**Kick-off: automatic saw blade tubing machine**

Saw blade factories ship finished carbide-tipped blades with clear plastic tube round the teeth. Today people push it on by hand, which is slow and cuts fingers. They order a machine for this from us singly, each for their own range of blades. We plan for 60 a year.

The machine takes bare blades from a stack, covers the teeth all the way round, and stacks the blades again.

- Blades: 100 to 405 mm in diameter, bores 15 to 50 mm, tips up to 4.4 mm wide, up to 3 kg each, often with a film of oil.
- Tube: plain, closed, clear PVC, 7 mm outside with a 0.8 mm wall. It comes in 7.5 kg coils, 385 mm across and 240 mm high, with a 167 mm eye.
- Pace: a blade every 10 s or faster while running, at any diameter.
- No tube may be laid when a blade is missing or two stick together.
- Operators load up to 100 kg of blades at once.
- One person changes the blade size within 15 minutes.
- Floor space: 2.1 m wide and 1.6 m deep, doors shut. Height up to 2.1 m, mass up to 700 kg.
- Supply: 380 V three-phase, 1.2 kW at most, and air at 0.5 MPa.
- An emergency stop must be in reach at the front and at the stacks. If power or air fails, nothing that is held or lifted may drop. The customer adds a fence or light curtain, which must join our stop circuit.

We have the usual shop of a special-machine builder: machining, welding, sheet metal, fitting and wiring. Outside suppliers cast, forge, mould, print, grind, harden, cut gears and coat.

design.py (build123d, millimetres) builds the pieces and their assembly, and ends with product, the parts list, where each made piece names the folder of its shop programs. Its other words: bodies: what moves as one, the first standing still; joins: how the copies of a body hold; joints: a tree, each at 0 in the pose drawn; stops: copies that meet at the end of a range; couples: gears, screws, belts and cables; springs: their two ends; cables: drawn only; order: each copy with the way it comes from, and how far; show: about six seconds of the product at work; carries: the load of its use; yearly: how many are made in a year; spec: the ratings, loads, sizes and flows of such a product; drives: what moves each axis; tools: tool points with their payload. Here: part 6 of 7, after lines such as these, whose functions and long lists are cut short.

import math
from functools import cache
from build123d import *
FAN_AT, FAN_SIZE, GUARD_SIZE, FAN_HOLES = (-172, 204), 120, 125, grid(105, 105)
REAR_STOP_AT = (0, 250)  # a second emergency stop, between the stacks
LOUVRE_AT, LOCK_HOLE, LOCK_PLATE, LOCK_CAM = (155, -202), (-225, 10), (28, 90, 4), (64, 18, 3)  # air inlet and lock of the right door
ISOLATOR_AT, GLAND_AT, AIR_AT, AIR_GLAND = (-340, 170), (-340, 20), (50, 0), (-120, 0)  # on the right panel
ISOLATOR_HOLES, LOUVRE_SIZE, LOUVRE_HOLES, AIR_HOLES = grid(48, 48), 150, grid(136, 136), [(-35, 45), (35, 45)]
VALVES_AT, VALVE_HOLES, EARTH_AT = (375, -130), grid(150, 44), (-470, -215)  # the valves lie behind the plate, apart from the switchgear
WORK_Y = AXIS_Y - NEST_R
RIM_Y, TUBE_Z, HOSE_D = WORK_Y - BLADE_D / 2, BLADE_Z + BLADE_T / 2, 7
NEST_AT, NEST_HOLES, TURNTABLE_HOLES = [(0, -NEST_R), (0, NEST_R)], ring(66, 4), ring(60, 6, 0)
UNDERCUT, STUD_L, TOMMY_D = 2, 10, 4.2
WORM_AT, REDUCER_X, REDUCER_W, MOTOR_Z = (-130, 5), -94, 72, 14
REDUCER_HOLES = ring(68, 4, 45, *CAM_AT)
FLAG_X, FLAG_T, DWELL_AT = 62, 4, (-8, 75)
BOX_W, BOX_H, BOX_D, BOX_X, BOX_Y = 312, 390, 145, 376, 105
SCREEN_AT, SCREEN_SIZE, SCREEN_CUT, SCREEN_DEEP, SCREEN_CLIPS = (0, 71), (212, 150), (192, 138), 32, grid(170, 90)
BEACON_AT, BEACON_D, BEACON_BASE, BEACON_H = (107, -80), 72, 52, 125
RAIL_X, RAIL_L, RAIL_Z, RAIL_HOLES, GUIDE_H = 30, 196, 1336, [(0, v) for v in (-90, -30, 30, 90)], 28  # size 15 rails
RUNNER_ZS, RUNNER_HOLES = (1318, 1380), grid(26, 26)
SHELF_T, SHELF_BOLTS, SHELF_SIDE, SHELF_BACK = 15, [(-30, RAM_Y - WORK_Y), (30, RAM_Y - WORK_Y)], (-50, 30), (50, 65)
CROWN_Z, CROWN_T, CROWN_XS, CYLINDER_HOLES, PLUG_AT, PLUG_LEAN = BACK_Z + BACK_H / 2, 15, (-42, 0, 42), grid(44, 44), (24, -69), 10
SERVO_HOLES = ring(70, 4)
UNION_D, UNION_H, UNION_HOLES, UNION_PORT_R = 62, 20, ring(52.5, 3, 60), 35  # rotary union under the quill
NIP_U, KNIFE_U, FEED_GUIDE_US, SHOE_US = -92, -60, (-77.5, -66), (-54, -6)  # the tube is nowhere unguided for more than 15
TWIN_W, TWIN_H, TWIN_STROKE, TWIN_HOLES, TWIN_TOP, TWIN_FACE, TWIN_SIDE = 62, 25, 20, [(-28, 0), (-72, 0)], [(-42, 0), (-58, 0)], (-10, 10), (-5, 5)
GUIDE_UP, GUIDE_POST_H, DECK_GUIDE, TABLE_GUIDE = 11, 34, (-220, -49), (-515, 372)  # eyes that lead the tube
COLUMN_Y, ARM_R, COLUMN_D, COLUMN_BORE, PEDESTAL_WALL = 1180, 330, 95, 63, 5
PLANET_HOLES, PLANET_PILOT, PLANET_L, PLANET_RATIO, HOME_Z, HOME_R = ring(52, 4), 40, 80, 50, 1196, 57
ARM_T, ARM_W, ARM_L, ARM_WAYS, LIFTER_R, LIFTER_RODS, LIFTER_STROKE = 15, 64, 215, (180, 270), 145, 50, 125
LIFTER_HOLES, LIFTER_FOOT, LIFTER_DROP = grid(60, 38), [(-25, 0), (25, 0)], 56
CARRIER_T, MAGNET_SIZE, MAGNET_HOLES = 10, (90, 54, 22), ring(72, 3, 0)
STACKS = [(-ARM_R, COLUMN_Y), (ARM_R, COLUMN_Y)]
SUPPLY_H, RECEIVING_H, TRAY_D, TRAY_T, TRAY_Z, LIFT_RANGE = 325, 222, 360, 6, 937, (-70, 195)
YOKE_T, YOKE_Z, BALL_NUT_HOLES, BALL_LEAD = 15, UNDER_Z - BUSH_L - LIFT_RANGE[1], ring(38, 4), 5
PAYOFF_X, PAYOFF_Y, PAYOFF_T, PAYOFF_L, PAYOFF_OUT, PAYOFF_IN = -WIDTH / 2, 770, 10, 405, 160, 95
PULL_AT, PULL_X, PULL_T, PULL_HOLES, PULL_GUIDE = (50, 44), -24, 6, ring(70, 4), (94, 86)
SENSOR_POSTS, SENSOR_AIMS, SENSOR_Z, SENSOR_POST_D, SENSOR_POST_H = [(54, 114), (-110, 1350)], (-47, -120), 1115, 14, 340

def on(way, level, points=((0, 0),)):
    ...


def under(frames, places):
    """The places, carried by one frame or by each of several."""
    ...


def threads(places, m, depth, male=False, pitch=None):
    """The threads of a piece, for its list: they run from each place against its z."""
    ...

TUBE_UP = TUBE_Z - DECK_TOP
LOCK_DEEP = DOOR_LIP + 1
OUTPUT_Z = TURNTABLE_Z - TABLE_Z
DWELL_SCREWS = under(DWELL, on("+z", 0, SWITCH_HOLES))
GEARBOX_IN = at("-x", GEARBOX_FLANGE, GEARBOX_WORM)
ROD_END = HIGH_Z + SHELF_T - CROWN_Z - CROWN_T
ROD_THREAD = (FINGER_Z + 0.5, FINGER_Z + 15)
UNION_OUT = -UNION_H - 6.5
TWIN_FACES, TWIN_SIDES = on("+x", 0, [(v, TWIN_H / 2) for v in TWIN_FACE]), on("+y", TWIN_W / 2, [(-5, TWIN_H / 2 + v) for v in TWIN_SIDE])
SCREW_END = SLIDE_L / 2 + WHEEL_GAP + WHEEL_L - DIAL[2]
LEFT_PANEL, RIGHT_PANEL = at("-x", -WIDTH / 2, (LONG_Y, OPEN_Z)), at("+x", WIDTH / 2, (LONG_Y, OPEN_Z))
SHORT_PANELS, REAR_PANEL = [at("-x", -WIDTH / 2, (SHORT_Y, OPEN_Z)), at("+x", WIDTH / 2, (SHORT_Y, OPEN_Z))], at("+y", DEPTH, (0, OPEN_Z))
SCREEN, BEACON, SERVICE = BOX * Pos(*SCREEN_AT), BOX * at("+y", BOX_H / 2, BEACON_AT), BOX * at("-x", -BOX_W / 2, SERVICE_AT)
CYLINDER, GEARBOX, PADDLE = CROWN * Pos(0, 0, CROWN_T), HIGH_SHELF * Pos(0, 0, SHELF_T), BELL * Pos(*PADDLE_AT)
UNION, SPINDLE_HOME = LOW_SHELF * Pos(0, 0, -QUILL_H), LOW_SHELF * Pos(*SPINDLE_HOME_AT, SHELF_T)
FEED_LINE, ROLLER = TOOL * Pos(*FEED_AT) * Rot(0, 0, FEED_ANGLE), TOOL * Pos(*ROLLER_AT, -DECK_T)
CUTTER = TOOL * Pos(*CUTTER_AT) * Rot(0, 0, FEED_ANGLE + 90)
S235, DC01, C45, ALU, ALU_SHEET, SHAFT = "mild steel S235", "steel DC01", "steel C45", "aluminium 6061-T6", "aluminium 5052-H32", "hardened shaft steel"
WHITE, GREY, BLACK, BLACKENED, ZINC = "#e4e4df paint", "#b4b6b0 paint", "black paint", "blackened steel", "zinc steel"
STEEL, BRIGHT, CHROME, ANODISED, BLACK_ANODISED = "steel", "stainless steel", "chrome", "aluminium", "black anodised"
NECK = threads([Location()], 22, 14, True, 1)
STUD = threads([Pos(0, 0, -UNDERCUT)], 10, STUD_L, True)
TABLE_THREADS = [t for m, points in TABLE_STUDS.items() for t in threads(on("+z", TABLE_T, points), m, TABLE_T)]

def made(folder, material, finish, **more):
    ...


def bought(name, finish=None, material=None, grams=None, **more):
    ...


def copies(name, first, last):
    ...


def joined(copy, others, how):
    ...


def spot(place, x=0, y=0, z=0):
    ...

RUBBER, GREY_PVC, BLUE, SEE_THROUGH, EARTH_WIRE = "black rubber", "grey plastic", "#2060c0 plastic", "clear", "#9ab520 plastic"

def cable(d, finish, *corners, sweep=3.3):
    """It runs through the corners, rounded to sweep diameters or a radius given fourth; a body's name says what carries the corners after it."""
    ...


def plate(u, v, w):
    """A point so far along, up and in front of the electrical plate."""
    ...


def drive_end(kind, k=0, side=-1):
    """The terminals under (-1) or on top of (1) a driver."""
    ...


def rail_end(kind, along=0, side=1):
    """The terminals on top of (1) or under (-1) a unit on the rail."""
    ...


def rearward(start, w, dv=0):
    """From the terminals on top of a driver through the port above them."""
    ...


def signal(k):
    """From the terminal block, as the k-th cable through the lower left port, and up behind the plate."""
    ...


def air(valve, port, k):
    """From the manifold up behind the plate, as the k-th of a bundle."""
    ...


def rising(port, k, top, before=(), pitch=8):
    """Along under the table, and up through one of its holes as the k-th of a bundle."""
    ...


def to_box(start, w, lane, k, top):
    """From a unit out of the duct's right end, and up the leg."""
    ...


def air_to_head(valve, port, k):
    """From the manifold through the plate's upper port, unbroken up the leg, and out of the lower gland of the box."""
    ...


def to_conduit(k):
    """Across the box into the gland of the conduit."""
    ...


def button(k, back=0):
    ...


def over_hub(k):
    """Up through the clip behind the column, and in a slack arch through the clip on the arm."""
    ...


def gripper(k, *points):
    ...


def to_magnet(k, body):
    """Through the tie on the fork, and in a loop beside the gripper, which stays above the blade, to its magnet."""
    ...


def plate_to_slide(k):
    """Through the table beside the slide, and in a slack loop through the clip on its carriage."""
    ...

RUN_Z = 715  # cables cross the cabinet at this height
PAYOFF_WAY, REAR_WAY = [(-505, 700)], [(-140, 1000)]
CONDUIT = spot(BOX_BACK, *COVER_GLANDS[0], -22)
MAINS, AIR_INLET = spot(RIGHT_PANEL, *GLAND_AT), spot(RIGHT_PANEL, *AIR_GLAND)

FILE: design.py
MOTOR_CABLES = [
    cable(8, RUBBER, *rearward(drive_end("inverter", side=1), 40), (-375, 740, 715), (-130, 740, 750), (-130, 681, 750)),
    *[cable(d, RUBBER, *rearward(drive_end("servo", side=1), w, dv), (-250, 800, 715 + dv), (x, 1000, 715), (x, COLUMN_Y - 35, 715), (x, COLUMN_Y - 35, 774)) for d, w, dv, x in ((7, 30, -4, -5), (6, 42, 5, 5))],
    *[cable(7, RUBBER, *rearward(drive_end("lift", k, 1), 40), (x / 2, 820, 460), (x, 1020, 250), (x, y - 43, 250)) for k, (x, y) in enumerate(STACKS)],
    cable(6, RUBBER, *rearward(drive_end("feed", side=1), 30), *plate_to_slide(0), (180, 168, 958), (5, 168, 958), spot(ROLLER, z=-79), spot(ROLLER, z=-56)),
    cable(7, RUBBER, *to_box(drive_end("servo", 1), 28, -16, 8, 1600), *to_conduit(0)),
    cable(6, RUBBER, *to_box(drive_end("servo", 1), 54, 12, 7, 1590), *to_conduit(1)),
    cable(20, RUBBER, CONDUIT, (CONDUIT[0], 420, CONDUIT[2]), (67, 216, 1696), spot(CYLINDER * Pos(*PLUG_AT) * Rot(0, PLUG_LEAN, 0), z=102), sweep=3.05),
    *[cable(d, RUBBER, (34 + shift / 4, 224 - shift, 1466), (54 + shift, 236 - shift, 1464), (66 + shift, 345, 1464), (70 + shift, 345, 1400), "head", (x - 40, 385, 1392), (x, 400, 1392), (x, 400, 1419)) for d, shift, x in ((7, 0, 150), (6, 8, 186))],
    cable(6, RUBBER, *rearward(drive_end("pull", side=1), 30), *rising(2, 0, 866, [(-100, 420), *PAYOFF_WAY]), (-560, 930, 866), (-712, 930, 866), (-712, 840, 872)),
]
SENSOR_CABLES = [
    cable(6, GREY_PVC, *to_box(rail_end("plc", -50), 50, -6, 5, 1620), (BOX_X + 20, 170, 1620), (BOX_X + 20, BOX_Y + SCREEN_DEEP, 1620)),
    cable(7, GREY_PVC, *to_box(rail_end("plc", -50), 20, 4, 6, button(3)[2]), button(3)),
    cable(5, GREY_PVC, *to_box(rail_end("relay"), 44, 16, 3, button(7)[2]), button(7)),
    cable(4, GREY_PVC, *to_box(rail_end("plc", 0), 14, 10, 4, 1580), *to_conduit(2)),
    *[cable(5, GREY_PVC, button(a), button(a, 20), button(b, 20), button(b)) for a, b in ((3, 2), (2, 1), (1, 0), (0, 4), (4, 5), (5, 6))],
    cable(5, GREY_PVC, button(3), button(3, 30), (BOX_X + BEACON_AT[0], BOX_Y - BEACON_AT[1], 1680), spot(BEACON, z=-20)),
    cable(4, GREY_PVC, spot(SERVICE, z=-25), (258, 135, 1586), (268, 128, 1596), (280.5, 128, 1596)),
    cable(4, RUBBER, (39, 212, 1466), (84, 212, 1466), (84, 300, 1420), "head", (84, 325, 1320), spot(SPINDLE_HOME, 0, 0, 50), spot(SPINDLE_HOME, 0, 0, 18)),
    cable(5, GREY_PVC, *signal(0), (-140, 1000, RUN_Z), (-140, 1290, RUN_Z), spot(REAR_PANEL, *REAR_STOP_AT, -110), spot(REAR_PANEL, *REAR_STOP_AT, -45)),
    cable(4, RUBBER, (13, 216, 1466), (-33, 216, 1466), (-33, 245, 1520), (-33, 279, 1520)),
    cable(4, RUBBER, *signal(1), *rising(1, 8, 900), (130, 590, 915), (64, 560, 915), (64, 592, 915)),
    *[cable(4, RUBBER, *signal(2 + k), (-380, 820, 560), (x - 100, 1000, 535), (x - 100, y - 21.5, 535), (x - 73, y - 21.5, 535)) for k, (x, y) in enumerate(STACKS)],
    cable(4, RUBBER, *signal(4), *rising(0, 0, 1080, REAR_WAY), (-45, 1230, 1140), (-64, 1180, 1145), (-42, 1130, 1150), (0, 1120, 1150), (0, 1122, 1186)),
    cable(4, RUBBER, *signal(5), *rising(2, 1, 872, PAYOFF_WAY), (-552, 892, 872), (-552, 892, 975), (-608, 929, 1055), (-608, 925, 1099), sweep=9),
    cable(4, RUBBER, *signal(6), *rising(3, 0, 1000, REAR_WAY), (-81, 1400, 1060), (-81, 1400, 1099), sweep=9),
    cable(4, RUBBER, *signal(7), *rising(2, 2, 860, PAYOFF_WAY), (-645, 975, 860), (-645, 975, 810), (-628, 938, 770), (-628, 938, 285), (-628, 880, 285), (-657, 880, 285)),
    cable(4, RUBBER, *signal(8), *rising(2, 3, 866, PAYOFF_WAY), (-660, 985, 866), (-660, 985, 810), (-634, 950, 765), (-634, 920, 737), (-657, 920, 737)),
    cable(4, RUBBER, *signal(9), *plate_to_slide(1), (228, 215, 1040), (228, 171.5, 1040)),
    cable(4, RUBBER, *signal(10), *plate_to_slide(2), (245, 215, 1016), (245, 189.5, 1016.5)),
    cable(4, RUBBER, *signal(11), *plate_to_slide(3), (150, 112, 975), (135, 118, 1057.5), spot(CUTTER, -50, -60, 12.5), spot(CUTTER, -50, -27, 12.5)),
    *[cable(5, RUBBER, *signal(12 + k), *over_hub(1 + k), *to_magnet(k, name)) for k, name in enumerate(("left gripper", "front gripper"))],
    *[cable(4, RUBBER, *signal(14 + k), *over_hub(3 + k), *gripper(k, (-110, 10, 80), (-67, 10, 80))) for k in range(2)],
]
HOSES = [
    cable(8, BLUE, spot(RIGHT_PANEL, AIR_AT[0] - 55, 0, 26), (646, 490, 460), (690, 445, 460), (690, *AIR_INLET[1:]), (570, *AIR_INLET[1:]), (545, 380, 400), plate(530, VALVES_AT[1], -16), plate(VALVES_AT[0] + 82, VALVES_AT[1], -16)),
    cable(6, SEE_THROUGH, *air_to_head(0, 0, 0), (252, 300, 1434), (182, 285, 1582, 80), (48, 285, 1582), sweep=6),
    cable(6, SEE_THROUGH, *air_to_head(0, 1, 1), (245, 305, 1428), (172, 270, 1576, 75), (64, 270, 1578), (56, 270, 1470), (30, 270, 1470)),
    cable(4, SEE_THROUGH, *air_to_head(1, 0, 2), (290, 335, 1345), (150, 370, 1350), "head", (62, WORK_Y, 1310), *[spot(UNION, x, 0, z) for x, z in ((62, 36), (UNION_PORT_R, 36), (UNION_PORT_R, 4))]),
    cable(4, SEE_THROUGH, "spindle", spot(UNION, 0, -22, UNION_OUT), spot(UNION, 0, -80, UNION_OUT), spot(PADDLE, 0, 45, 62), spot(PADDLE, 0, 10, 62), sweep=6),
    *[cable(4, SEE_THROUGH, *air(2, k, k), *plate_to_slide(4 + k), (160, 90 + 15 * k, 975), (140, 96 + 18 * k, 1050 + 16 * k), spot(CUTTER, u, -55, 5), spot(CUTTER, u, -31, 5)) for k, u in enumerate((-75, -25))],
    cable(6, SEE_THROUGH, *air(5, 0, 2), *plate_to_slide(6), (205, 215, 1040), (205, 171.5, 1040)),
    *[cable(4, SEE_THROUGH, "slide", (x, 153.5, 1046), (x, 137, 1046), (x, 137, 1029)) for x in (194, 232)],
    *[cable(6, RUBBER, *air(3 + k, 1, 3 + k), *over_hub(5 + k), *gripper(k, (-110, -8, 25), (-67, -8, 25))) for k in range(2)],
    cable(6, RUBBER, *air(3, 0, 5), *over_hub(7), *gripper(0, (-90, 36, 95), (10, 34, 130), (88, 30, 195), (76, 24, 246), (28, 14, 246), (28, 14, 216)), sweep=3.8),
    cable(6, RUBBER, *air(4, 0, 6), *over_hub(8), *gripper(1, (-90, -36, 95), (0, -62, 135), (22, -34, 205), (25, -26, 242), (28, 14, 242), (28, 14, 216)), sweep=3.8),
]
TUBE_LINE = cable(
    HOSE_D, SEE_THROUGH, (-671, 1092, 936), (-633, 872, 936), (-633, 777.8, 932, 40), (-633, 777.8, 862.6, 42), (-633, 884.2, 831, 28), "dancer", (-644, 884, 317.8, 18), (-680.2, 884, 317.8, 18),
    "frame", (-680, 882, 887.5, 28), (-569, 882, 890, 28.2), (TABLE_GUIDE[0] - 2, TABLE_GUIDE[1] - 2, 885, 25),
    "slide", (-221, 143, 1026, 25), (-167, 143.5, TUBE_Z + 0.5, 28), spot(FEED_LINE, NIP_U - 4, 0, TUBE_UP), spot(FEED_LINE, KNIFE_U, 0, TUBE_UP))


product = {
    "name": "Automatic saw blade tubing machine",
    "yearly": 60,
    "pieces": {
        "Left leg": made("left_leg", S235, WHITE),
        "Right leg": made("right_leg", S235, WHITE),
        "Rear leg": made("rear_leg", S235, WHITE),
        "Side rail": made("side_rail", S235, WHITE),
        "Cross rail": made("cross_rail", S235, WHITE),
        "Sill": made("sill", S235, WHITE),
        "Foot": made("foot", S235, WHITE),
        "Side strip": made("side_strip", S235, WHITE),
        "End strip": made("end_strip", S235, WHITE),
        "Bridge pad": made("bridge_pad", S235, WHITE),
        "Bridge foot": made("bridge_foot", S235, WHITE),
        "Bridge face": made("bridge_face", S235, WHITE),
        "Bridge band": made("bridge_band", S235, WHITE),
        "Bridge side": made("bridge_side", S235, WHITE),
        "Bridge lid": made("bridge_lid", S235, WHITE),
        "Head pad": made("head_pad", S235, WHITE),
        "Box strip": made("box_strip", S235, WHITE),
        "Bolt pad": made("bolt_pad", S235, WHITE),
        "Slide pad": made("slide_pad", S235, WHITE),
        "Reel plate": made("reel_plate", ALU_SHEET, WHITE),
        "Reel drum": made("reel_drum", ALU_SHEET, WHITE),
        "Reel lid": made("reel_lid", ALU_SHEET, WHITE),
        "Table": made("table", S235, WHITE, threads=TABLE_THREADS),
        "Left door": made("left_door", DC01, WHITE),
        "Right door": made("right_door", DC01, WHITE),
        "Left panel": made("left_panel", DC01, WHITE),
        "Right panel": made("right_panel", DC01, WHITE),
        "Short panel": made("short_panel", DC01, WHITE),
        "Rear panel": made("rear_panel", DC01, WHITE),
        "Operator box": made("operator_box", DC01, WHITE),
        "Box front": made("box_front", DC01, WHITE),
        "Box cover": made("box_cover", DC01, WHITE),
        "Pull hood": made("pull_hood", DC01, WHITE),
        "Nip guard": made("nip_guard", DC01, ZINC),
        "Cabinet floor": made("cabinet_floor", DC01, WHITE),
        "Electrical plate": made("electrical_plate", "galvanised steel DX51D", ZINC),
        "Left shield": made("left_shield", DC01, GREY),
        "Right shield": made("right_shield", DC01, GREY),
        "Shield lug": made("shield_lug", S235, GREY),
        "Sole plate": made("sole_plate", S235, BLACKENED),
        "Dwell flag": made("dwell_flag", S235, BLACKENED),
        "Head crown": made("head_crown", S235, BLACKENED),
        "Head cheek": made("head_cheek", S235, BLACKENED),
        "Paddle arm": made("paddle_arm", S235, BLACKENED),
        "Slide base": made("slide_base", S235, BLACKENED),
        "Slide skirt": made("slide_skirt", S235, BLACKENED),
        "Carriage": made("carriage", S235, BLACKENED),
        "Tool deck": made("tool_deck", S235, BLACKENED),
        "Press ledge": made("press_ledge", S235, BLACKENED),
        "Press arm": made("press_arm", S235, BLACKENED),
        "Shoe cover": made("shoe_cover", S235, BLACKENED),
        "Idler lever": made("idler_lever", S235, BLACKENED),
        "Pinch lever": made("pinch_lever", S235, BLACKENED),
        "Deck shim": made("deck_shim", S235, BLACKENED),
        "Pedestal foot": made("pedestal_foot", S235, BLACK),
        "Pedestal flange": made("pedestal_flange", S235, BLACK),
        "Pedestal tube": made("pedestal_tube", S235, BLACK),
        "Column flange": made("column_flange", S235, BLACK),
        "Column tube": made("column_tube", S235, BLACK),
        "Column gusset": made("column_gusset", S235, BLACK),
        "Stop lug": made("stop_lug", S235, BLACK),
        "Turntable": made("turntable", ALU, ANODISED),
        "Backing disc": made("backing_disc", ALU, ANODISED),
        "Stack tray": made("stack_tray", ALU, ANODISED),
        "Sensor arm": made("sensor_arm", ALU, ANODISED),
        "Paddle block": made("paddle_block", ALU, ANODISED),
        "Dancer stop": made("dancer_stop", ALU, ANODISED),
        "Head back": made("head_back", ALU, BLACK_ANODISED),
        "Ram plate": made("ram_plate", ALU, BLACK_ANODISED),
        "Quill shelf": made("quill_shelf", ALU, BLACK_ANODISED),
        "Gearbox shelf": made("gearbox_shelf", ALU, BLACK_ANODISED),
        "End block": made("end_block", ALU, BLACK_ANODISED),
        "Saddle": made("saddle", ALU, BLACK_ANODISED),
        "Upright": made("upright", ALU, BLACK_ANODISED),
        "Pulley block": made("pulley_block", ALU, BLACK_ANODISED),
        "Plunger block": made("plunger_block", ALU, BLACK_ANODISED),
        "Magnet carrier": made("magnet_carrier", ALU, BLACK_ANODISED),
        "Pull roller": made("pull_roller", ALU, BLACK_ANODISED),
        "Handwheel": made("handwheel", ALU, BLACK_ANODISED),
        "Swing arm": made("swing_arm", ALU, BLACK_ANODISED, threads=threads(on("+z", ARM_T, [(0, -HOME_R)]), 6, ARM_T)),
        "Nest housing": made("nest_housing", C45, BLACKENED),
        "Bore pin": made("bore_pin", C45, BLACKENED),
        "Quill": made("quill", C45, BLACKENED),
        "Drive sleeve": made("drive_sleeve", C45, BLACKENED),
        "Clamp bell": made("clamp_bell", C45, BLACKENED),
        "Column cap": made("column_cap", C45, BLACKENED),
        "Arm hub": made("arm_hub", C45, BLACKENED),
        "Reel hub": made("reel_hub", C45, BLACKENED),
        "Feed roller": made("feed_roller", C45, BLACKENED),
        "Guide post": made("guide_post", C45, BLACKENED),
        "Nest spindle": made("nest_spindle", C45, STEEL),
        "Spindle": made("spindle", C45, STEEL),
        "Spool shaft": made("spool_shaft", C45, STEEL),
        "Drive shaft": made("drive_shaft", C45, STEEL),
        "Arm shaft": made("arm_shaft", C45, STEEL),
        "Steady post": made("steady_post", C45, BLACKENED, threads=STUD),
        "Supply rod": made("supply_rod", C45, CHROME, threads=STUD),
        "Receiving rod": made("receiving_rod", C45, CHROME, threads=STUD),
        "Sensor post": made("sensor_post", C45, BLACKENED, threads=threads([Pos(0, 0, -UNDERCUT)], 8, 8, True)),
        "Slide rod": made("slide_rod", SHAFT, CHROME),
        "Dancer rod": made("dancer_rod", SHAFT, CHROME),
        "Clamp pad": made("clamp_pad", "rubber", "black rubber"),
        "Finger pad": made("finger_pad", "rubber", "black rubber"),
        "Quadrant": made("quadrant", "stainless steel 304", "stainless steel"),
        "Paddle finger": made("paddle_finger", "stainless steel 304", "stainless steel"),
        "Guide shoe": made("guide_shoe", "stainless steel 304", "stainless steel"),
        "Feed guide": made("feed_guide", "stainless steel 304", "stainless steel"),
        "Dial ring": made("dial_ring", "brass C360", "brass"),
        "Anvil": made("anvil", "brass C360", "brass"),
        "Dancer": made("dancer", "brass C360", "brass"),
        "Idler spacer": made("idler_spacer", "brass C360", "brass"),
        "Slitter": made("slitter", "tool steel O1", STEEL),
        "Knife": made("knife", "tool steel O1", STEEL),
        "Magnet spring": made("magnet_spring", "spring steel", STEEL),
        "Guide pulley": made("guide_pulley", "acetal (POM)", "grey plastic"),
        "Dancer pulley": made("dancer_pulley", "acetal (POM)", "#d02028 plastic"),
        "Reel flange": made("reel_flange", "acetal (POM)", "#e6e5df plastic"),
        "Lift yoke": made("lift_yoke", S235, ZINC),
        "Lift post": made("lift_post", S235, ZINC),
        "Lift plate": made("lift_plate", S235, ZINC),
        "Motor spacer": made("motor_spacer", S235, ZINC),
        "Payoff beam": made("payoff_beam", S235, ZINC),
        "Payoff apron": made("payoff_apron", S235, ZINC),
        "Spool arm": made("spool_arm", S235, ZINC),
        "Pull bracket": made("pull_bracket", S235, ZINC),
        "Lead in lug": made("lead_in_lug", S235, ZINC),
        "Dancer tie": made("dancer_tie", S235, ZINC),
        "Dancer vane": made("dancer_vane", DC01, ZINC),
        "Box plate": made("box_plate", S235, ZINC),
        "Payoff deck": made("payoff_deck", S235, ZINC, threads=threads(on("+z", PAYOFF_T, SENSOR_POSTS[:1]), 8, PAYOFF_T)),
        "Levelling bolt": bought("ISO4017 M16x40", ZINC),
        "Steady bolt": bought("ISO4017 M10x30", ZINC),
        "Station foot": bought("ISO4017 M8x12", ZINC),
        "Nut M10": bought("ISO4032 M10"),
        "Thin nut M5": bought("ISO4035 M5"),
        "Thin nut M8": bought("ISO4035 M8"),
        "Nut M16": bought("ISO4032 M16"),
        "Washer M12": bought("ISO7089 M12", BLACKENED),
        "Dowel": bought("ISO2338 8x30"),
        "Dowel 6x16": bought("ISO2338 6x16"),
        "Keeper pin": bought("ISO2338 6x24"),
        "Dowel 8x45": bought("ISO2338 8x45"),
        "Nut M4": bought("ISO4032 M4"),
        "Nut M5": bought("ISO4032 M5"),
        "Nut M6": bought("ISO4032 M6"),
        "Washer M5": bought("ISO7089 M5"),
        "Wide washer M5": bought("wide washer 5.3 x 20 x 1.5", BRIGHT, "steel", 3),
        "Wide washer M6": bought("wide washer 6.4 x 18 x 1.6", BRIGHT, "steel", 3),
        "Wide washer M8": bought("wide washer 8.4 x 24 x 2", BRIGHT, "steel", 6),
        "Wide washer M10": bought("wide washer 10.5 x 36 x 3", BRIGHT, "steel", 22),
        "Key 5": bought("parallel key DIN 6885 A 5x5x12", STEEL, "steel", 2),
        "Key 5x28": bought("parallel key DIN 6885 A 5x5x28", STEEL, "steel", 5.3),
        "Key 5x36": bought("parallel key DIN 6885 A 5x5x36", STEEL, "steel", 6.8),
        "Key 5x50": bought("parallel key DIN 6885 A 5x5x50", STEEL, "steel", 9.6),
        "Key 8": bought("parallel key DIN 6885 A 8x7x24", STEEL, "steel", 10),
        "Thrust washer": bought("bronze thrust washer 12 x 24 x 1.5", "bronze", "bronze", 4.4),
        "Shim ring 18": bought("shim ring DIN 988 12 x 18 x 0.5", STEEL, "steel", 0.5),
        "Shim ring 28": bought("shim ring DIN 988 20 x 28 x 1", STEEL, "steel", 2.3),
        "Shim ring 42": bought("shim ring DIN 988 30 x 42 x 1", STEEL, "steel", 5.3),
        "Shim ring 47": bought("shim ring DIN 988 37 x 47 x 0.5", STEEL, "steel", 2.5),
        "Shim ring 72": bought("shim ring DIN 988 56 x 72 x 0.5", STEEL, "steel", 6),
        "Idler plunger": bought("spring plunger M8 x 16, 25 to 55 N, with locking patch", BLACKENED, "steel", 5, threads=threads(on("+z", 17.5), 8, 16, True)),
        "Drag plunger": bought("spring plunger M12 x 43 with acetal pin, 20 to 60 N, with locking patch", BLACKENED, "steel", 30, threads=threads(on("+z", 48), 12, 43, True)),
        "Guide eye": bought("guide eye with ceramic ring 11, stud M6", BRIGHT, "steel", 8, threads=threads([Location()], 6, 6, True)),
        "Buffer pin": bought("steel stop pin 20 x 22 with polyurethane jacket, stud M8", "black plastic", "steel", 35, threads=threads([Location()], 8, 14, True)),
        "Cable clip": bought("rubber-lined cable clip 31 on a stem, stud M6", ZINC, "steel", 60, threads=threads([Location()], 6, 9, True)),
        "Shoulder screw": bought("shoulder screw ISO 7379 8x12 M6", BRIGHT, "steel", 12, threads=threads([Location()], 6, 11, True)),
        "Magnet screw": bought("shoulder screw ISO 7379 6x16 M5", BRIGHT, "steel", 7, threads=threads([Location()], 5, 9.5, True)),
        "Bearing 6004 inner ring": bought("sealed ball bearing 6004 2RS, 20 x 42 x 12", STEEL, "steel", 19.3),
        "Bearing 6004 outer ring": bought("sealed ball bearing 6004 2RS, 20 x 42 x 12", STEEL, "steel", 49.7),
        "Bearing 6204 inner ring": bought("sealed ball bearing 6204 2RS, 20 x 47 x 14", STEEL, "steel", 29.7),
        "Bearing 6204 outer ring": bought("sealed ball bearing 6204 2RS, 20 x 47 x 14", STEEL, "steel", 76.3),
        "Bearing 625 inner ring": bought("sealed ball bearing 625 2RS, 5 x 16 x 5", STEEL, "steel", 1.4),
        "Bearing 625 outer ring": bought("sealed ball bearing 625 2RS, 5 x 16 x 5", STEEL, "steel", 3.6),
        "Bearing 7204 inner ring": bought("sealed angular contact ball bearing 7204, 20 x 47 x 14", STEEL, "steel", 30.8),
        "Bearing 7204 outer ring": bought("sealed angular contact ball bearing 7204, 20 x 47 x 14", STEEL, "steel", 79.2),
        "Bearing 30207 inner ring": bought("taper roller bearing 30207, 35 x 72 x 18.25", STEEL, "steel", 92.4),
        "Bearing 30207 outer ring": bought("taper roller bearing 30207, 35 x 72 x 18.25", STEEL, "steel", 237.6),
        "Cable bush 40": bought("ribbed rubber grommet 40", "black rubber", "rubber", 4),
        "Cable bush 22": bought("ribbed rubber grommet 22", "black rubber", "rubber", 2),
        "Blanking plug": bought("rubber blanking plug 18", "black rubber", "rubber", 2),
        "Toothed washer": bought("toothed lock washer DIN 6798 A 6.4", ZINC, "steel", 0.3),
        "Lock washer M3": bought("serrated lock washer DIN 9250 S 3", STEEL, "steel", 0.06),
        "Lock washer M4": bought("serrated lock washer DIN 9250 S 4", STEEL, "steel", 0.1),
        "Lock washer M5": bought("serrated lock washer DIN 9250 S 5", STEEL, "steel", 0.2),
        "Lock washer M6": bought("serrated lock washer DIN 9250 S 6", STEEL, "steel", 0.26),
        "Lock washer M8": bought("serrated lock washer DIN 9250 S 8", STEEL, "steel", 0.5),
        "Lock washer M10": bought("serrated lock washer DIN 9250 S 10", STEEL, "steel", 0.9),
        "Earth stud": bought("ISO4762 M6x20", ZINC),
        "Frame leaf": bought("butt hinge 65 x 56, stainless", "stainless steel", "stainless steel", 38),
        "Door leaf": bought("butt hinge 65 x 56, stainless", "stainless steel", "stainless steel", 30),
        "Door catch": bought("magnetic door catch 40 N", "black plastic", "plastic", 30),
        "Door lock": bought("quarter-turn cabinet lock with key and detent, plate 28 x 90", CHROME, "zinc", 90, threads=NECK),
        "Lock barrel": bought("quarter-turn cabinet lock with key and detent, plate 28 x 90", CHROME, "zinc", 60, threads=threads(on("-z", 0.3 - LOCK_DEEP - LOCK_CAM[2]), 5, 10)),
        "Lock cam": bought("cam 64 for a square of 8", ZINC, "steel", 28),
        "Drop bolt case": bought("drop bolt 8 with detent", ZINC, "zinc", 170),
        "Drop bolt": bought("drop bolt 8 with detent", ZINC, "steel", 35),
        "Fan guard": bought("fan guard 120 with filter", "black plastic", "plastic", 45),
        "Fan": bought("fan 120 x 38, 24 V 6 W", "black plastic", "plastic", 260, threads=threads(on("+z", 0, FAN_HOLES), 4, 38)),
        "Louvre": bought("louvred air inlet 150 with filter mat", "#dedad4 plastic", "plastic", 110, threads=threads(on("+z", 8, LOUVRE_HOLES), 4, 8)),
        "Isolator": bought("mains isolator switch, 4 poles, 400 V 20 A", "grey plastic", "plastic", 200, threads=threads(on("+z", 0, ISOLATOR_HOLES), 4, 12)),
        "Isolator handle": bought("lockable isolator handle 64 x 64", "#d8b020 plastic", "plastic", 50),
        "Panel nut": bought("lock nut M22x1", "black plastic", "plastic", 3, threads=threads(on("+z", 6), 22, 6, pitch=1)),
        "Legend plate": bought("blank legend plate 30 x 45 for a hole of 22.3", "#b9bbb6 paint", "aluminium", 1.3),
        "Gland": bought("cable gland with strain relief, for a hole of 22.3", "black plastic", "plastic", 15, threads=NECK),
        "Selector": bought("selector switch 22 mm, 24 V 3 A", "black plastic", "plastic", 40, threads=NECK),
        "Key switch": bought("key switch 22 mm, 24 V 3 A", "dark grey plastic", "plastic", 60, threads=NECK),
        "Fault lamp": bought("pilot lamp 22 mm, red LED 24 V", "#d42a26 plastic", "plastic", 25, threads=NECK),
        "Start button": bought("push button 22 mm, green, 24 V 3 A", "#22a880 plastic", "plastic", 40, threads=NECK),
        "Reset button": bought("push button 22 mm, small green, 24 V 3 A", "#22a880 plastic", "plastic", 35, threads=NECK),
        "Stop button": bought("mushroom push button 22 mm, red, 24 V 3 A", "#d42a26 plastic", "plastic", 45, threads=NECK),
        "Emergency stop": bought("emergency stop button 22 mm, two break contacts, 24 V 3 A", "#d42a26 plastic", "plastic", 60, threads=NECK),
        "Service socket": bought("USB service socket 22 mm with cap", CHROME, "zinc", 30, threads=NECK),
        "Beacon base": bought("beacon 24 V 2 W LED", "#d9dad2 plastic", "plastic", 90, threads=NECK),
        "Beacon dome": bought("beacon 24 V 2 W LED", "#c8101c plastic", "plastic", 50),
        "Touch screen": bought("touch screen 7 inch, 24 V 7 W", "black plastic", "plastic", 520, threads=threads(on("-z", -SCREEN_DEEP, SCREEN_CLIPS), 4, 10)),
        "Screen glass": bought("touch screen 7 inch, 24 V 7 W", "#565a6c paint", "glass", 80),
        "Screen clip": bought("mounting clip of the touch screen", ZINC, "steel", 12),
        "Inverter": bought("inverter 380 V 0.4 kW 1.5 A with brake output", "grey plastic", "aluminium", 1100),
        "Servo driver": bought("servo driver 220 V 200 W, 1.6 A, 5.8 A peak", "black plastic", "aluminium", 850),
        "Lift driver": bought("stepper driver 48 V 7.2 A with 24 V brake output", "black plastic", "aluminium", 600),
        "Feed driver": bought("stepper driver 48 V 4.2 A", "#1a9ab0 paint", "aluminium", 260),
        "Pull driver": bought("brushless motor driver 48 V 2 A, 4 A peak, with speed ramps", "black plastic", "aluminium", 260),
        "Stepper supply": bought("power supply 220 V to 48 V 10 A with fuse and current limit", "aluminium", "aluminium", 1200),
        "Terminal block": bought("three-level terminal block, 84 ways with 24 V, 0 V and earth bars, 500 V 24 A", "grey plastic", "plastic", 620),
        "PLC": bought("PLC 24 V, 40 inputs, 1 analogue input, 24 outputs, 5 pulse channels", "light grey plastic", "plastic", 700),
        "Safety relay": bought("two-channel safety relay 24 V", "#d8b020 plastic", "plastic", 180),
        "Control supply": bought("power supply 220 V to 24 V 6.5 A with fuse and current limit", "grey plastic", "plastic", 600),
        "Output relays": bought("relay module 24 V, six relays of 10 A, each with its fuse", "grey plastic", "plastic", 260),
        "Contactor": bought("contactor 400 V 9 A, coil 24 V", "dark grey plastic", "plastic", 330),
        "Breaker": bought("circuit breaker, 3 poles and neutral, 400 V C6", "white plastic", "plastic", 440),
        "Mains terminals": bought("mains terminal block, L1 L2 L3 N and PE, 500 V 32 A, with cover", "grey plastic", "plastic", 90),
        "Cable tie": bought("cable tie on a screw saddle", "black plastic", "plastic", 0.8),
        "DIN rail": bought("mounting rail EN 60715 35 x 7.5", ZINC, "steel", 260),
        "Duct": bought("slotted wiring duct 50 x 60", "grey plastic", "plastic", 330),
        "Valve manifold": bought("valve manifold, five 5/2 valves and a dump valve, with silencers, 24 V, 0.5 MPa", "aluminium", "aluminium", 1100),
        "Filter regulator": bought("lockable filter regulator G1/4 with pressure switch", "aluminium", "aluminium", 650, threads=threads(on("-z", 0, AIR_HOLES), 4, 8)),
        "Proximity switch": bought("inductive proximity switch 18 x 18, range 5, 24 V", "#e0a020 plastic", "plastic", 30),
        "Stack sensor": bought("optical distance switch 24 V", "dark grey plastic", "plastic", 45),
        "Star knob": bought("star knob M6x11", "black plastic", "plastic", 12, threads=threads(on("+z", 11), 6, 11, True)),
        "Clamp lever": bought("adjustable clamp lever M6x18 with brass tip", BLACK, "zinc", 35, threads=threads(on("+z", 18), 6, 18, True)),
        "Plug socket": bought("circular plug and socket, 19 poles, 250 V 10 A", "aluminium", "aluminium", 110, threads=threads([Location()], 16, 12, True)),
        "Plug hood": bought("circular plug and socket, 19 poles, 250 V 10 A", "black plastic", "plastic", 60),
        "Saw blade": bought("circular saw blade 355 x 2 x 30, 60 teeth", STEEL, "steel", 1480, prop=True),
        "Tube coil": bought("coil of clear PVC tube 7 x 0.8", "#b4c8d2 plastic", "PVC", 7500, prop=True),
        "Servo": bought("AC servo motor 220 V 200 W 0.64 Nm with 17-bit encoder", BLACK, "aluminium", 800),
        "Servo rotor": bought("AC servo motor 220 V 200 W 0.64 Nm with 17-bit encoder", STEEL, "steel", 300),
        "Brake servo": bought("AC servo motor 220 V 200 W 0.64 Nm with 17-bit encoder and spring-applied 24 V brake", BLACK, "aluminium", 1200),
        "Brake servo rotor": bought("AC servo motor 220 V 200 W 0.64 Nm with 17-bit encoder and spring-applied 24 V brake", STEEL, "steel", 350),
        "Feed motor": bought("stepper motor NEMA 23, 48 V 3 A 1.2 Nm", BLACK, "aluminium", 520),
        "Feed rotor": bought("stepper motor NEMA 23, 48 V 3 A 1.2 Nm", STEEL, "steel", 190),
        "Lift motor": bought("stepper motor NEMA 34, 48 V 6 A 4.5 Nm, with 24 V brake", BLACK, "aluminium", 2500),
        "Lift rotor": bought("stepper motor NEMA 34, 48 V 6 A 4.5 Nm, with 24 V brake", STEEL, "steel", 900),
        "Pull motor": bought("geared brushless motor 48 V 40 W, 30:1, 3 Nm", BLACK, "aluminium", 1250, threads=threads(on("+z", 0, PULL_HOLES), 4, 10)),
        "Pull rotor": bought("geared brushless motor 48 V 40 W, 30:1, 3 Nm", STEEL, "steel", 200),
        "Indexer": bought("two-stop roller-cam indexing gearbox", "#b3ab8e paint", "cast iron", 11500, threads=threads(on("-x", REDUCER_X, REDUCER_HOLES), 6, 14) + threads(DWELL_SCREWS, 3, 8)),
        "Indexer output": bought("two-stop roller-cam indexing gearbox", STEEL, "steel", 2500, threads=threads(on("+z", OUTPUT_Z, TURNTABLE_HOLES), 6, 16)),
        "Indexer cam": bought("two-stop roller-cam indexing gearbox", STEEL, "steel", 900, threads=threads(on("+z", FLAG_X), 6, 14)),
        "Index motor": bought("worm reducer 30:1 with brake motor 380 V 250 W 1400 rpm", "#5a6e86 paint", "aluminium", 4900),
        "Index rotor": bought("worm reducer 30:1 with brake motor 380 V 250 W 1400 rpm", STEEL, "steel", 1500),
        "Index reducer": bought("worm reducer 30:1 with brake motor 380 V 250 W 1400 rpm", "aluminium", "aluminium", 1500),
        "Index worm": bought("worm reducer 30:1 with brake motor 380 V 250 W 1400 rpm", STEEL, "steel", 280),
        "Index wheel": bought("worm reducer 30:1 with brake motor 380 V 250 W 1400 rpm", "bronze", "bronze", 520),
        "Spindle gearbox": bought("worm gearbox 30:1, hollow shaft 14", "aluminium", "aluminium", 800, threads=threads(under(GEARBOX_IN, on("-z", 0, SERVO_HOLES)), 5, 12)),
        "Spindle worm": bought("worm gearbox 30:1, hollow shaft 14", STEEL, "steel", 150),
        "Spindle wheel": bought("worm gearbox 30:1, hollow shaft 14", "bronze", "bronze", 280),
        "Arm reducer": bought("planetary reducer 60, 50:1, 25 Nm, 50 Nm peak, with clamp hub", "aluminium", "steel", 800, threads=threads(on("+z", 0, PLANET_HOLES) + on("-z", -PLANET_L, SERVO_HOLES), 5, 12)),
        "Arm sun": bought("planetary reducer 60, 50:1, 25 Nm, 50 Nm peak, with clamp hub", STEEL, "steel", 70),
        "Arm planet carrier": bought("planetary reducer 60, 50:1, 25 Nm, 50 Nm peak, with clamp hub", STEEL, "steel", 260),
        "Head cylinder": bought("air cylinder 50 x 50 with analogue position sensor, throttles and pilot check valve", "aluminium", "aluminium", 260),
        "Cylinder foot": bought("air cylinder 50 x 50 with analogue position sensor, throttles and pilot check valve", BLACK_ANODISED, "aluminium", 220, threads=threads(on("-z", 0, CYLINDER_HOLES), 6, 16)),
        "Cylinder cap": bought("air cylinder 50 x 50 with analogue position sensor, throttles and pilot check valve", BLACK_ANODISED, "aluminium", 190),
        "Head piston": bought("air cylinder 50 x 50 with analogue position sensor, throttles and pilot check valve", CHROME, "steel", 430, threads=threads(on("+z", ROD_END), 12, SHELF_T + 16, True)),
        "Guide rail": bought("linear guide 15, rail 196 with two blocks", STEEL, "steel", 285, threads=threads(on("-z", 0, RAIL_HOLES), 5, 8)),
        "Guide block": bought("linear guide 15, rail 196 with two blocks", STEEL, "steel", 180, threads=threads(on("+z", GUIDE_H, RUNNER_HOLES), 4, 6)),
        "Paddle cylinder": bought("single-acting air cylinder 16 x 15 with return spring and hexagon rod", "stainless steel", "stainless steel", 60, threads=threads([Location()], 16, 14, True, 1.5)),
        "Paddle piston": bought("single-acting air cylinder 16 x 15 with return spring and hexagon rod", CHROME, "steel", 20, threads=threads(on("+z", ROD_THREAD[1]), 5, ROD_THREAD[1] - ROD_THREAD[0], True)),
        "Union stator": bought("through-bore rotary union for air, one passage, bore 20, 1 MPa, with clamp collar", BLACK_ANODISED, "aluminium", 130),
        "Union rotor": bought("through-bore rotary union for air, one passage, bore 20, 1 MPa, with clamp collar", STEEL, "steel", 130),
        "Cutter cylinder": bought("twin-rod air cylinder 20 x 20 with reed switches", BLACK_ANODISED, "aluminium", 290, threads=threads(on("+z", TWIN_H, TWIN_TOP), 3, 9)),
        "Cutter piston": bought("twin-rod air cylinder 20 x 20 with reed switches", BLACK_ANODISED, "steel", 130, threads=threads(TWIN_FACES, 4, 8) + threads(TWIN_SIDES, 3, 8)),
        "Press cylinder": bought("twin-rod air cylinder 20 x 20 with reed switches", "aluminium", "aluminium", 290, threads=threads(on("+z", TWIN_H, TWIN_TOP), 3, 9)),
        "Press piston": bought("twin-rod air cylinder 20 x 20 with reed switches", "aluminium", "steel", 130, threads=threads(TWIN_FACES, 4, 8) + threads(TWIN_SIDES, 3, 8)),
        "Press valve": bought("solenoid valve 5/2, 24 V 2.5 W", "aluminium", "aluminium", 90),
        "Gripper cylinder": bought("guided air cylinder 25 x 125 with reed switches, throttles, pilot check valve and a relieving pressure regulator in the cap port", "aluminium", "aluminium", 1500, threads=threads(on("-z", 0, LIFTER_HOLES), 6, 16)),
        "Gripper piston": bought("guided air cylinder 25 x 125 with reed switches, throttles, pilot check valve and a relieving pressure regulator in the cap port", CHROME, "steel", 1300, threads=threads(on("-z", -LIFTER_DROP, LIFTER_FOOT), 6, 12)),
        "Ring magnet": bought("electro-permanent ring magnet 90 x 54 with fine poles for single sheets, field 1 deep, 24 V 10 W, 300 N", CHROME, "steel", 620, threads=threads(on("+z", 0, MAGNET_HOLES), 5, 10)),
        "Lead screw": bought("lead screw Tr16x4 with bronze flange nut", STEEL, "steel", 520, threads=threads(on("+z", SCREW_END), 6, 14)),
        "Lead nut": bought("lead screw Tr16x4 with bronze flange nut", "bronze", "bronze", 130),
        "Push rod": bought("linear shaft 20 g6 x 384, hardened to 60 HRC and ground, tapped M8 at both ends", CHROME, "steel", 930, threads=threads(on("+z", TRAY_Z - YOKE_Z) + on("-z", 0), 8, 20)),
        "Slide bush": bought("sintered bronze bush 20 x 25 x 25", "bronze", "bronze", 30),
        "Screw bush": bought("flanged bronze bush 12 x 16 x 22", "bronze", "bronze", 16),
        "Ball bush": bought("flanged linear ball bush LMK20L", STEEL, "steel", 260),
        "Screw support": bought("ball screw support FK12", BLACKENED, "steel", 230),
        "Support sleeve": bought("ball screw support FK12", STEEL, "steel", 70),
        "Ball screw": bought("ball screw 16 x 5 with flange nut", STEEL, "steel", 540),
        "Ball nut": bought("ball screw 16 x 5 with flange nut", STEEL, "steel", 190),
        "Coupling": bought("jaw coupling 30 x 42 with clamp hubs, bores 14 and 10", "aluminium", "aluminium", 55),
        "Bellows coupling": bought("metal bellows coupling 56 x 64 with clamp hubs, bores 14 and 20, 35 Nm, 52 Nm peak", "aluminium", "aluminium", 300),
        "Cap screw M6x12": bought("ISO4762 M6x12", BLACKENED),
        "Cap screw M6x20": bought("ISO4762 M6x20", BLACKENED),
        "Cap screw M5x16": bought("ISO4762 M5x16", BLACKENED),
        "Cap screw M4x12": bought("ISO4762 M4x12", BLACKENED),
        "Cap screw M6x90": bought("ISO4762 M6x90", BLACKENED),
        "Cap screw M8x30": bought("ISO4762 M8x30", BLACKENED),
        "Cap screw M5x25": bought("ISO4762 M5x25", BLACKENED),
        "Cap screw M3x20": bought("ISO4762 M3x20", BLACKENED),
        "Cap screw M10x30": bought("ISO4762 M10x30", BLACKENED),
        "Countersunk screw M10x30": bought("ISO10642 M10x30", BLACKENED),
        "Button screw M4x6": bought("ISO7380 M4x6", BRIGHT),
        "Cap screw M4x30": bought("ISO4762 M4x30", BLACKENED),
        "Button screw M5x10": bought("ISO7380 M5x10", BRIGHT),
        "Cap screw M6x16": bought("ISO4762 M6x16", BLACKENED),
        "Cap screw M6x85": bought("ISO4762 M6x85", BLACKENED),
        "Button screw M8x16": bought("ISO7380 M8x16", BRIGHT),
        "Set screw M5x8": bought("ISO4026 M5x8", BLACKENED),
        "Button screw M6x12": bought("ISO7380 M6x12", BRIGHT),
        "Cap screw M8x90": bought("ISO4762 M8x90", BLACKENED),
        "Countersunk screw M8x25": bought("ISO10642 M8x25", BLACKENED),
        "Cap screw M8x25": bought("ISO4762 M8x25", BLACKENED),
        "Set screw M4x12": bought("ISO4026 M4x12", BLACKENED),
        "Set screw M4x5": bought("ISO4026 M4x5", BLACKENED),
        "Countersunk screw M4x16": bought("ISO10642 M4x16", BLACKENED),
        "Countersunk screw M6x20": bought("ISO10642 M6x20", BLACKENED),
        "Cap screw M5x12": bought("ISO4762 M5x12", BLACKENED),
        "Cap screw M4x20": bought("ISO4762 M4x20", BLACKENED),
        "Cap screw M3x8": bought("ISO4762 M3x8", BLACKENED),
        "Cap screw M4x25": bought("ISO4762 M4x25", BLACKENED),
        "Cap screw M3x25": bought("ISO4762 M3x25", BLACKENED),
        "Countersunk screw M5x16": bought("ISO10642 M5x16", BLACKENED),
        "Cap screw M6x30": bought("ISO4762 M6x30", BLACKENED),
        "Cap screw M10x35": bought("ISO4762 M10x35", BLACKENED),
        "Set screw M5x6": bought("ISO4026 M5x6", BLACKENED),
        "Cap screw M5x20": bought("ISO4762 M5x20", BLACKENED),
        "Cap screw M10x20": bought("ISO4762 M10x20", BLACKENED),
        "Cap screw M8x20": bought("ISO4762 M8x20", BLACKENED),
        "Countersunk screw M8x20": bought("ISO10642 M8x20", BLACKENED),
        "Cap screw M6x40": bought("ISO4762 M6x40", BLACKENED),
        "Cap screw M6x25": bought("ISO4762 M6x25", BLACKENED),
        "Cap screw M12x45": bought("ISO4762 M12x45", BLACKENED),
        "Cap screw M12x35": bought("ISO4762 M12x35", BLACKENED),
        "Cap screw M6x75": bought("ISO4762 M6x75", BLACKENED),
        "Button screw M6x25": bought("ISO7380 M6x25", BRIGHT),
        "Button screw M4x10": bought("ISO7380 M4x10", BRIGHT),
        "Button screw M5x12": bought("ISO7380 M5x12", BRIGHT),
        "Cap screw M4x10": bought("ISO4762 M4x10", BLACKENED),
        "Button screw M5x8": bought("ISO7380 M5x8", BRIGHT),

        "Button screw M4x12": bought("ISO7380 M4x12", BRIGHT),
        "Set screw M6x12": bought("ISO4026 M6x12", BLACKENED),
        "Button screw M4x16": bought("ISO7380 M4x16", BRIGHT),
        "Button screw M4x8": bought("ISO7380 M4x8", BRIGHT),
        "Cap screw M3x6": bought("ISO4762 M3x6", BLACKENED),
        "Cap screw M5x8": bought("ISO4762 M5x8", BLACKENED),
        "Cap screw M3x12": bought("ISO4762 M3x12", BLACKENED),
        "Cap screw M6x35": bought("ISO4762 M6x35", BLACKENED),
    },
    "bodies": {
        "frame": ["Table-1"],
        "left lift screw": ["Lift rotor-1", "Support sleeve-1", "Ball screw-1", "Coupling-1"],
        "left lift": ["Stack tray-1", "Lift yoke-1", *copies("Push rod", 1, 2), "Ball nut-1", *copies("Cap screw M8x30", 1, 2),
            *copies("Cap screw M5x25", 1, 4), *copies("Countersunk screw M8x20", 1, 2)],
        "right lift screw": ["Lift rotor-2", "Support sleeve-2", "Ball screw-2", "Coupling-2"],
        "right lift": ["Stack tray-2", "Lift yoke-2", *copies("Push rod", 3, 4), "Ball nut-2", *copies("Cap screw M8x30", 3, 4),
            *copies("Cap screw M5x25", 5, 8), *copies("Countersunk screw M8x20", 3, 4)],
        "turntable": ["Turntable-1", *copies("Nest housing", 1, 2), *copies("Shim ring 42", 1, 2), *copies("Bearing 6004 outer ring", 1, 4),
            "Indexer output-1", "Dowel 6x16-1", *copies("Thin nut M8", 1, 2), *copies("Station foot", 1, 2), *copies("Cap screw M6x20", 4, 9), *copies("Countersunk screw M5x16", 1, 8)],
        "cam": ["Dwell flag-1", "Indexer cam-1", "Index wheel-1", "Cap screw M6x16-1", "Lock washer M6-1"],
        "index rotor": ["Index rotor-1", "Index worm-1"],
        "slide": ["Carriage-1", "Tool deck-1", "Press ledge-1", "Shoe cover-1", *copies("Saddle", 1, 2), "Upright-1", "Pulley block-1",
            "Deck shim-1", "Plunger block-1", "Feed guide-1", "Guide shoe-1", "Anvil-1", "Idler spacer-1", "Slitter-1", "Washer M5-1", *copies("Wide washer M6", 2, 3),
            "Idler plunger-1", "Guide eye-2", "Cable clip-1", "Shoulder screw-1", "Feed motor-1", "Cutter cylinder-1", "Press cylinder-1",
            "Press valve-1", "Lead nut-1", *copies("Slide bush", 1, 4), *copies("Cap screw M6x20", 2, 3), "Cap screw M5x16-17",
            *copies("Cap screw M4x12", 9, 10), *copies("Cap screw M4x12", 11, 14), *copies("Cap screw M4x30", 5, 8), *copies("Countersunk screw M8x25", 1, 3),
            *copies("Cap screw M8x25", 1, 4), "Set screw M4x12-1", *copies("Countersunk screw M4x16", 1, 2), *copies("Countersunk screw M6x20", 1, 3),
            *copies("Cap screw M4x20", 1, 2), *copies("Cap screw M3x12", 1, 2), *copies("Cap screw M4x25", 1, 4), *copies("Cap screw M3x25", 1, 2)],
        "lead screw": ["Handwheel-1", "Dial ring-1", "Shim ring 18-1", "Wide washer M6-1", "Lead screw-1", "Set screw M5x8-1", "Button screw M6x12-1"],
        "lock": ["Clamp lever-1"],
        "feed": ["Feed roller-1", "Feed rotor-1", "Set screw M4x5-1"],
        "guide pulley": ["Guide pulley-1"],
        "idler lever": ["Idler lever-1", "Washer M5-2", "Bearing 625 inner ring-1", "Cap screw M5x12-1"],
        "idler": ["Bearing 625 outer ring-1"],
        "cutter": ["Knife-1", "Cutter piston-1", *copies("Cap screw M3x8", 1, 2), *copies("Lock washer M3", 1, 2)],
        "press": ["Press arm-1", *copies("Washer M5", 3, 4), "Bearing 625 inner ring-2", "Press piston-1", *copies("Cap screw M4x12", 15, 16),
            "Cap screw M5x12-2"],
        "press roller": ["Bearing 625 outer ring-2"],
        "front nest": ["Bore pin-1", "Nest spindle-1", "Wide washer M8-5", "Shim ring 28-1", *copies("Bearing 6004 inner ring", 1, 2),
            "Button screw M8x16-5", "Lock washer M8-1", "Cap screw M6x35-1"],
        "rear nest": ["Bore pin-2", "Nest spindle-2", "Wide washer M8-6", "Shim ring 28-2", *copies("Bearing 6004 inner ring", 3, 4), "Backing disc-2", "Saw blade-2",
            "Button screw M8x16-6", "Lock washer M8-2", "Cap screw M6x35-2"],
        "arm": ["Swing arm-1", "Bellows coupling-1", "Buffer pin-1", "Arm hub-1", "Arm shaft-1", "Nut M6-2", "Wide washer M10-1", "Key 8-1", "Cable clip-3",
            *copies("Bearing 30207 inner ring", 1, 2), "Arm planet carrier-1", *copies("Gripper cylinder", 1, 2), *copies("Cap screw M6x30", 1, 4),
            "Dowel 6x16-4", "Cap screw M10x20-1", "Lock washer M10-1", "Cap screw M6x40-1", *copies("Cap screw M6x25", 1, 8), *copies("Cable tie", 3, 4), *copies("Cap screw M4x12", 17, 18)],
        "arm rotor": ["Brake servo rotor-1", "Arm sun-1"],
        "front blade": ["Backing disc-1", "Saw blade-1"],
        "left gripper": ["Magnet carrier-1", "Gripper piston-1", *copies("Magnet spring", 1, 3), *copies("Cap screw M6x20", 10, 11)],
        "left magnet": ["Ring magnet-1", *copies("Magnet screw", 1, 3)],
        "front gripper": ["Magnet carrier-2", "Gripper piston-2", *copies("Magnet spring", 4, 6), *copies("Cap screw M6x20", 12, 13)],
        "front magnet": ["Ring magnet-2", *copies("Magnet screw", 4, 6)],
        "head": [*copies("Head cheek", 1, 2), "Ram plate-1", "Quill shelf-1", "Gearbox shelf-1", "Quill-1", "Shim ring 47-1",
            *copies("Bearing 7204 outer ring", 1, 2), "Servo-1", "Spindle gearbox-1", "Head piston-1", *copies("Guide block", 1, 4),
            "Union stator-1", "Proximity switch-5", *copies("Cap screw M3x25", 3, 5), *copies("Cap screw M3x20", 9, 10),
            *copies("Cap screw M6x20", 14, 17), *copies("Cap screw M5x16", 30, 45), *copies("Cap screw M8x30", 5, 8),
            *copies("Cap screw M4x25", 5, 20), *copies("Cap screw M6x75", 1, 4)],
        "spindle": ["Paddle arm-1", "Paddle block-1", "Drive sleeve-1", "Clamp bell-1", "Spindle-1", "Drive shaft-1", "Clamp pad-1", "Quadrant-1",
            "Wide washer M5-1", "Key 5x28-1", *copies("Key 5x36", 1, 2), "Key 5x50-1", "Union rotor-1", *copies("Bearing 7204 inner ring", 1, 2), "Spindle wheel-1", "Paddle cylinder-1",
            *copies("Cap screw M6x20", 18, 19), *copies("Cap screw M5x16", 46, 47), "Cap screw M5x8-1", "Thin nut M5-1", "Set screw M5x6-1",
            *copies("Button screw M4x10", 1, 2), *copies("Lock washer M4", 20, 21), "Button screw M5x12-1", "Lock washer M5-11"],
        "spindle rotor": ["Servo rotor-1", "Spindle worm-1"],
        "paddle": ["Paddle finger-1", "Paddle piston-1", "Finger pad-1", "Nut M5-1"],
        "return pulley": ["Guide pulley-3"],
        "lead-in pulley": ["Guide pulley-2"],
        "dancer": ["Dancer-1", "Shoulder screw-4", "Keeper pin-1", "Dancer vane-1", *copies("Cap screw M3x6", 1, 2), *copies("Lock washer M3", 3, 4)],
        "dancer pulley": ["Dancer pulley-1"],
        "pull roller": ["Pull roller-1", "Pull rotor-1", "Set screw M4x5-2"],
        "pinch lever": ["Pinch lever-1", "Washer M5-6", "Bearing 625 inner ring-3", "Cap screw M5x12-3"],
        "pinch roller": ["Bearing 625 outer ring-3"],
        "corner pulley": ["Guide pulley-4"],
        "spool": ["Reel plate-1", "Reel drum-1", "Reel lid-1", "Reel hub-1", "Spool shaft-1", "Reel flange-1", "Key 5-1",
            *copies("Bearing 6204 inner ring", 1, 2), "Tube coil-1", *copies("Cap screw M5x16", 49, 52), "Set screw M6x12-1"],
        "drop bolt": ["Drop bolt-1"],
        "door lock": ["Lock barrel-1", "Lock cam-1", "Wide washer M5-2", "Button screw M5x10-13", "Lock washer M5-50"],
        "left door": ["Left door-1", "Bolt pad-1", "Drop bolt case-1", *copies("Button screw M5x8", 37, 38),
            *copies("Nut M4", 1, 6), *copies("Door leaf", 1, 2), "Fan guard-1", "Fan-1", *copies("Button screw M4x16", 5, 8),
            *copies("Button screw M4x8", 7, 12)],
        "right door": ["Right door-1", *copies("Nut M4", 7, 12), *copies("Door leaf", 3, 4), *copies("Button screw M4x8", 23, 28), "Louvre-1",
            *copies("Button screw M4x8", 19, 22), "Door lock-1", "Panel nut-16"],
    },
    # Welds are MAG fillets, TIG with 5356 filler on the aluminium reel, ground flush where they show. Screws, studs and rod ends in what turns or shakes go in with threadlocker.
    # Keys are tight in P9 seats. Inner rings sit on k5 journals; outer rings slide into H7 seats, and shims take out their end play.
    "joins": [
        *joined("Table-1", ["Left leg-1", "Right leg-1", *copies("Rear leg", 1, 2), "Side rail-2", "Side rail-4", *copies("Cross rail", 3, 6),
            *copies("Bridge pad", 1, 2), "Slide pad-1"], "weld"),
        *joined("Left leg-1", [*copies("Side rail", 1, 2), "Sill-1", "Cross rail-3", "Foot-1"], "weld"),
        *joined("Right leg-1", [*copies("Side rail", 3, 4), "Sill-1", "Cross rail-3", "Foot-2"], "weld"),
        *joined("Rear leg-1", [*copies("Side rail", 1, 2), "Cross rail-2", "Cross rail-4", "Foot-3"], "weld"),
        *joined("Rear leg-2", [*copies("Side rail", 3, 4), "Cross rail-2", "Cross rail-4", "Foot-4"], "weld"),
        *joined("Side rail-1", ["Cross rail-1", "Side strip-2", "Cabinet floor-1"], "weld"),
        *joined("Side rail-2", [*copies("Cross rail", 5, 6), "Side strip-1"], "weld"),
        *joined("Side rail-3", ["Cross rail-1", "Side strip-4", "Cabinet floor-1"], "weld"),
        *joined("Side rail-4", [*copies("Cross rail", 5, 6), "Side strip-3"], "weld"),
        ["Sill-1", "Cabinet floor-1", "weld"],
        *joined("Cross rail-1", ["End strip-4", "Cabinet floor-1"], "weld"),
        ["Cross rail-2", "End strip-2", "weld"],
        ["Cross rail-4", "End strip-1", "weld"],
        ["Cross rail-5", "End strip-3", "weld"],
        *joined("Table-1", [*copies("Cable bush 40", 1, 2), *copies("Cable bush 22", 1, 2), "Cable bush 40-3"], "press"),
        *joined("Table-1", copies("Dowel", 1, 4), "press"),
        ["Turntable-1", "Dowel 6x16-1", "press"],
        *joined("Pedestal flange-1", copies("Dowel 6x16", 2, 3), "press"),
        ["Arm hub-1", "Dowel 6x16-4", "press"],
        *joined("Head back-1", copies("Dowel 6x16", 5, 6), "press"),
        *joined("Coupling-1", ["Ball screw-1", "Lift rotor-1"], "clamp"),
        ["Support sleeve-1", "Ball screw-1", "press"],
        *joined("Coupling-2", ["Ball screw-2", "Lift rotor-2"], "clamp"),
        ["Support sleeve-2", "Ball screw-2", "press"],
        *joined("Electrical plate-1", copies("Cable bush 40", 4, 12), "press"),
        ["Terminal block-1", "DIN rail-1", "snap"],
        ["PLC-1", "DIN rail-1", "snap"],
        ["Safety relay-1", "DIN rail-1", "snap"],
        ["Control supply-1", "DIN rail-1", "snap"],
        ["Output relays-1", "DIN rail-1", "snap"],
        ["Contactor-1", "DIN rail-1", "snap"],
        ["Breaker-1", "DIN rail-1", "snap"],
        ["Mains terminals-1", "DIN rail-1", "snap"],
        *joined("Saddle-1", copies("Slide bush", 1, 2), "press"),
        *joined("Saddle-2", copies("Slide bush", 3, 4), "press"),
        ["End block-1", "Screw bush-1", "press"],
        ["End block-2", "Screw bush-2", "press"],
        ["Handwheel-1", "Dial ring-1", "press"],
        *joined("Nest spindle-1", copies("Bearing 6004 inner ring", 1, 2), "press"),
        *joined("Nest spindle-2", copies("Bearing 6004 inner ring", 3, 4), "press"),
        ["Pedestal foot-1", "Pedestal tube-1", "weld"],
        ["Pedestal tube-1", "Pedestal flange-1", "weld"],
        ["Column flange-1", "Column tube-1", "weld"],
        *joined("Column gusset-1", ["Column flange-1", "Column tube-1"], "weld"),
        *joined("Column gusset-2", ["Column flange-1", "Column tube-1"], "weld"),
        *joined("Column gusset-3", ["Column flange-1", "Column tube-1"], "weld"),
        *joined("Column gusset-4", ["Column flange-1", "Column tube-1"], "weld"),
        ["Arm sun-1", "Brake servo rotor-1", "clamp"],
        *joined("Column tube-1", copies("Stop lug", 1, 2), "weld"),
        ["Column tube-1", "Blanking plug-1", "press"],
        *joined("Bellows coupling-1", ["Arm planet carrier-1", "Arm shaft-1"], "clamp"),
        *joined("Arm shaft-1", [*copies("Bearing 30207 inner ring", 1, 2), "Key 8-1"], "press"),
        ["Saw blade-1", "Backing disc-1", "rests"],
        ["Backing disc-2", "Nest spindle-2", "rests"],
        ["Saw blade-2", "Backing disc-2", "rests"],
        *joined("Sole plate-1", copies("Dowel 8x45", 1, 2), "press"),
        *joined("Sole plate-2", copies("Dowel 8x45", 3, 4), "press"),
        *joined("Bridge face-1", [*copies("Bridge side", 1, 2), "Bridge lid-1", *copies("Bridge foot", 1, 2), "Head pad-1"], "weld"),
        *joined("Bridge face-2", [*copies("Bridge side", 1, 2), "Bridge lid-1", *copies("Bridge foot", 1, 2)], "weld"),
        *joined("Bridge side-1", ["Bridge lid-1", "Bridge foot-1"], "weld"),
        *joined("Bridge side-2", ["Bridge lid-1", "Bridge foot-2"], "weld"),
        *joined("Bridge band-1", ["Bridge band-2", *copies("Bridge face", 1, 2), "Bridge foot-2"], "weld"),
        *joined("Bridge band-2", [*copies("Bridge face", 1, 2), "Bridge foot-1"], "weld"),
        *joined("Spindle-1", [*copies("Bearing 7204 inner ring", 1, 2), "Key 5x28-1", "Key 5x36-1"], "press"),
        *joined("Drive shaft-1", ["Key 5x36-2", "Key 5x50-1"], "press"),
        ["Union rotor-1", "Spindle-1", "clamp"],
        ["Clamp bell-1", "Clamp pad-1", "glue"],
        ["Paddle finger-1", "Finger pad-1", "glue"],
        *joined("Operator box-1", copies("Box strip", 3, 4), "weld"),
        *joined("Box front-1", copies("Box strip", 1, 2), "weld"),
        ["Box plate-1", "Cable bush 40-13", "press"],
        *joined("Payoff deck-1", ["Payoff beam-1", "Payoff apron-1", "Pull bracket-1", "Lead in lug-1"], "weld"),
        ["Dancer-1", "Keeper pin-1", "press"],
        *joined("Payoff beam-1", ["Payoff apron-1", "Spool arm-1"], "weld"),
        *joined("Spool shaft-1", [*copies("Bearing 6204 inner ring", 1, 2), "Key 5-1"], "press"),
        ["Reel plate-1", "Reel drum-1", "weld"],
        ["Reel drum-1", "Reel lid-1", "weld"],
        ["Tube coil-1", "Reel plate-1", "rests"],
        ["Reel flange-1", "Tube coil-1", "rests"],
        *joined("Left shield-1", copies("Shield lug", 1, 3), "weld"),
        *joined("Right shield-1", copies("Shield lug", 4, 6), "weld"),
        ["Left door-1", "Bolt pad-1", "weld"],
    ],
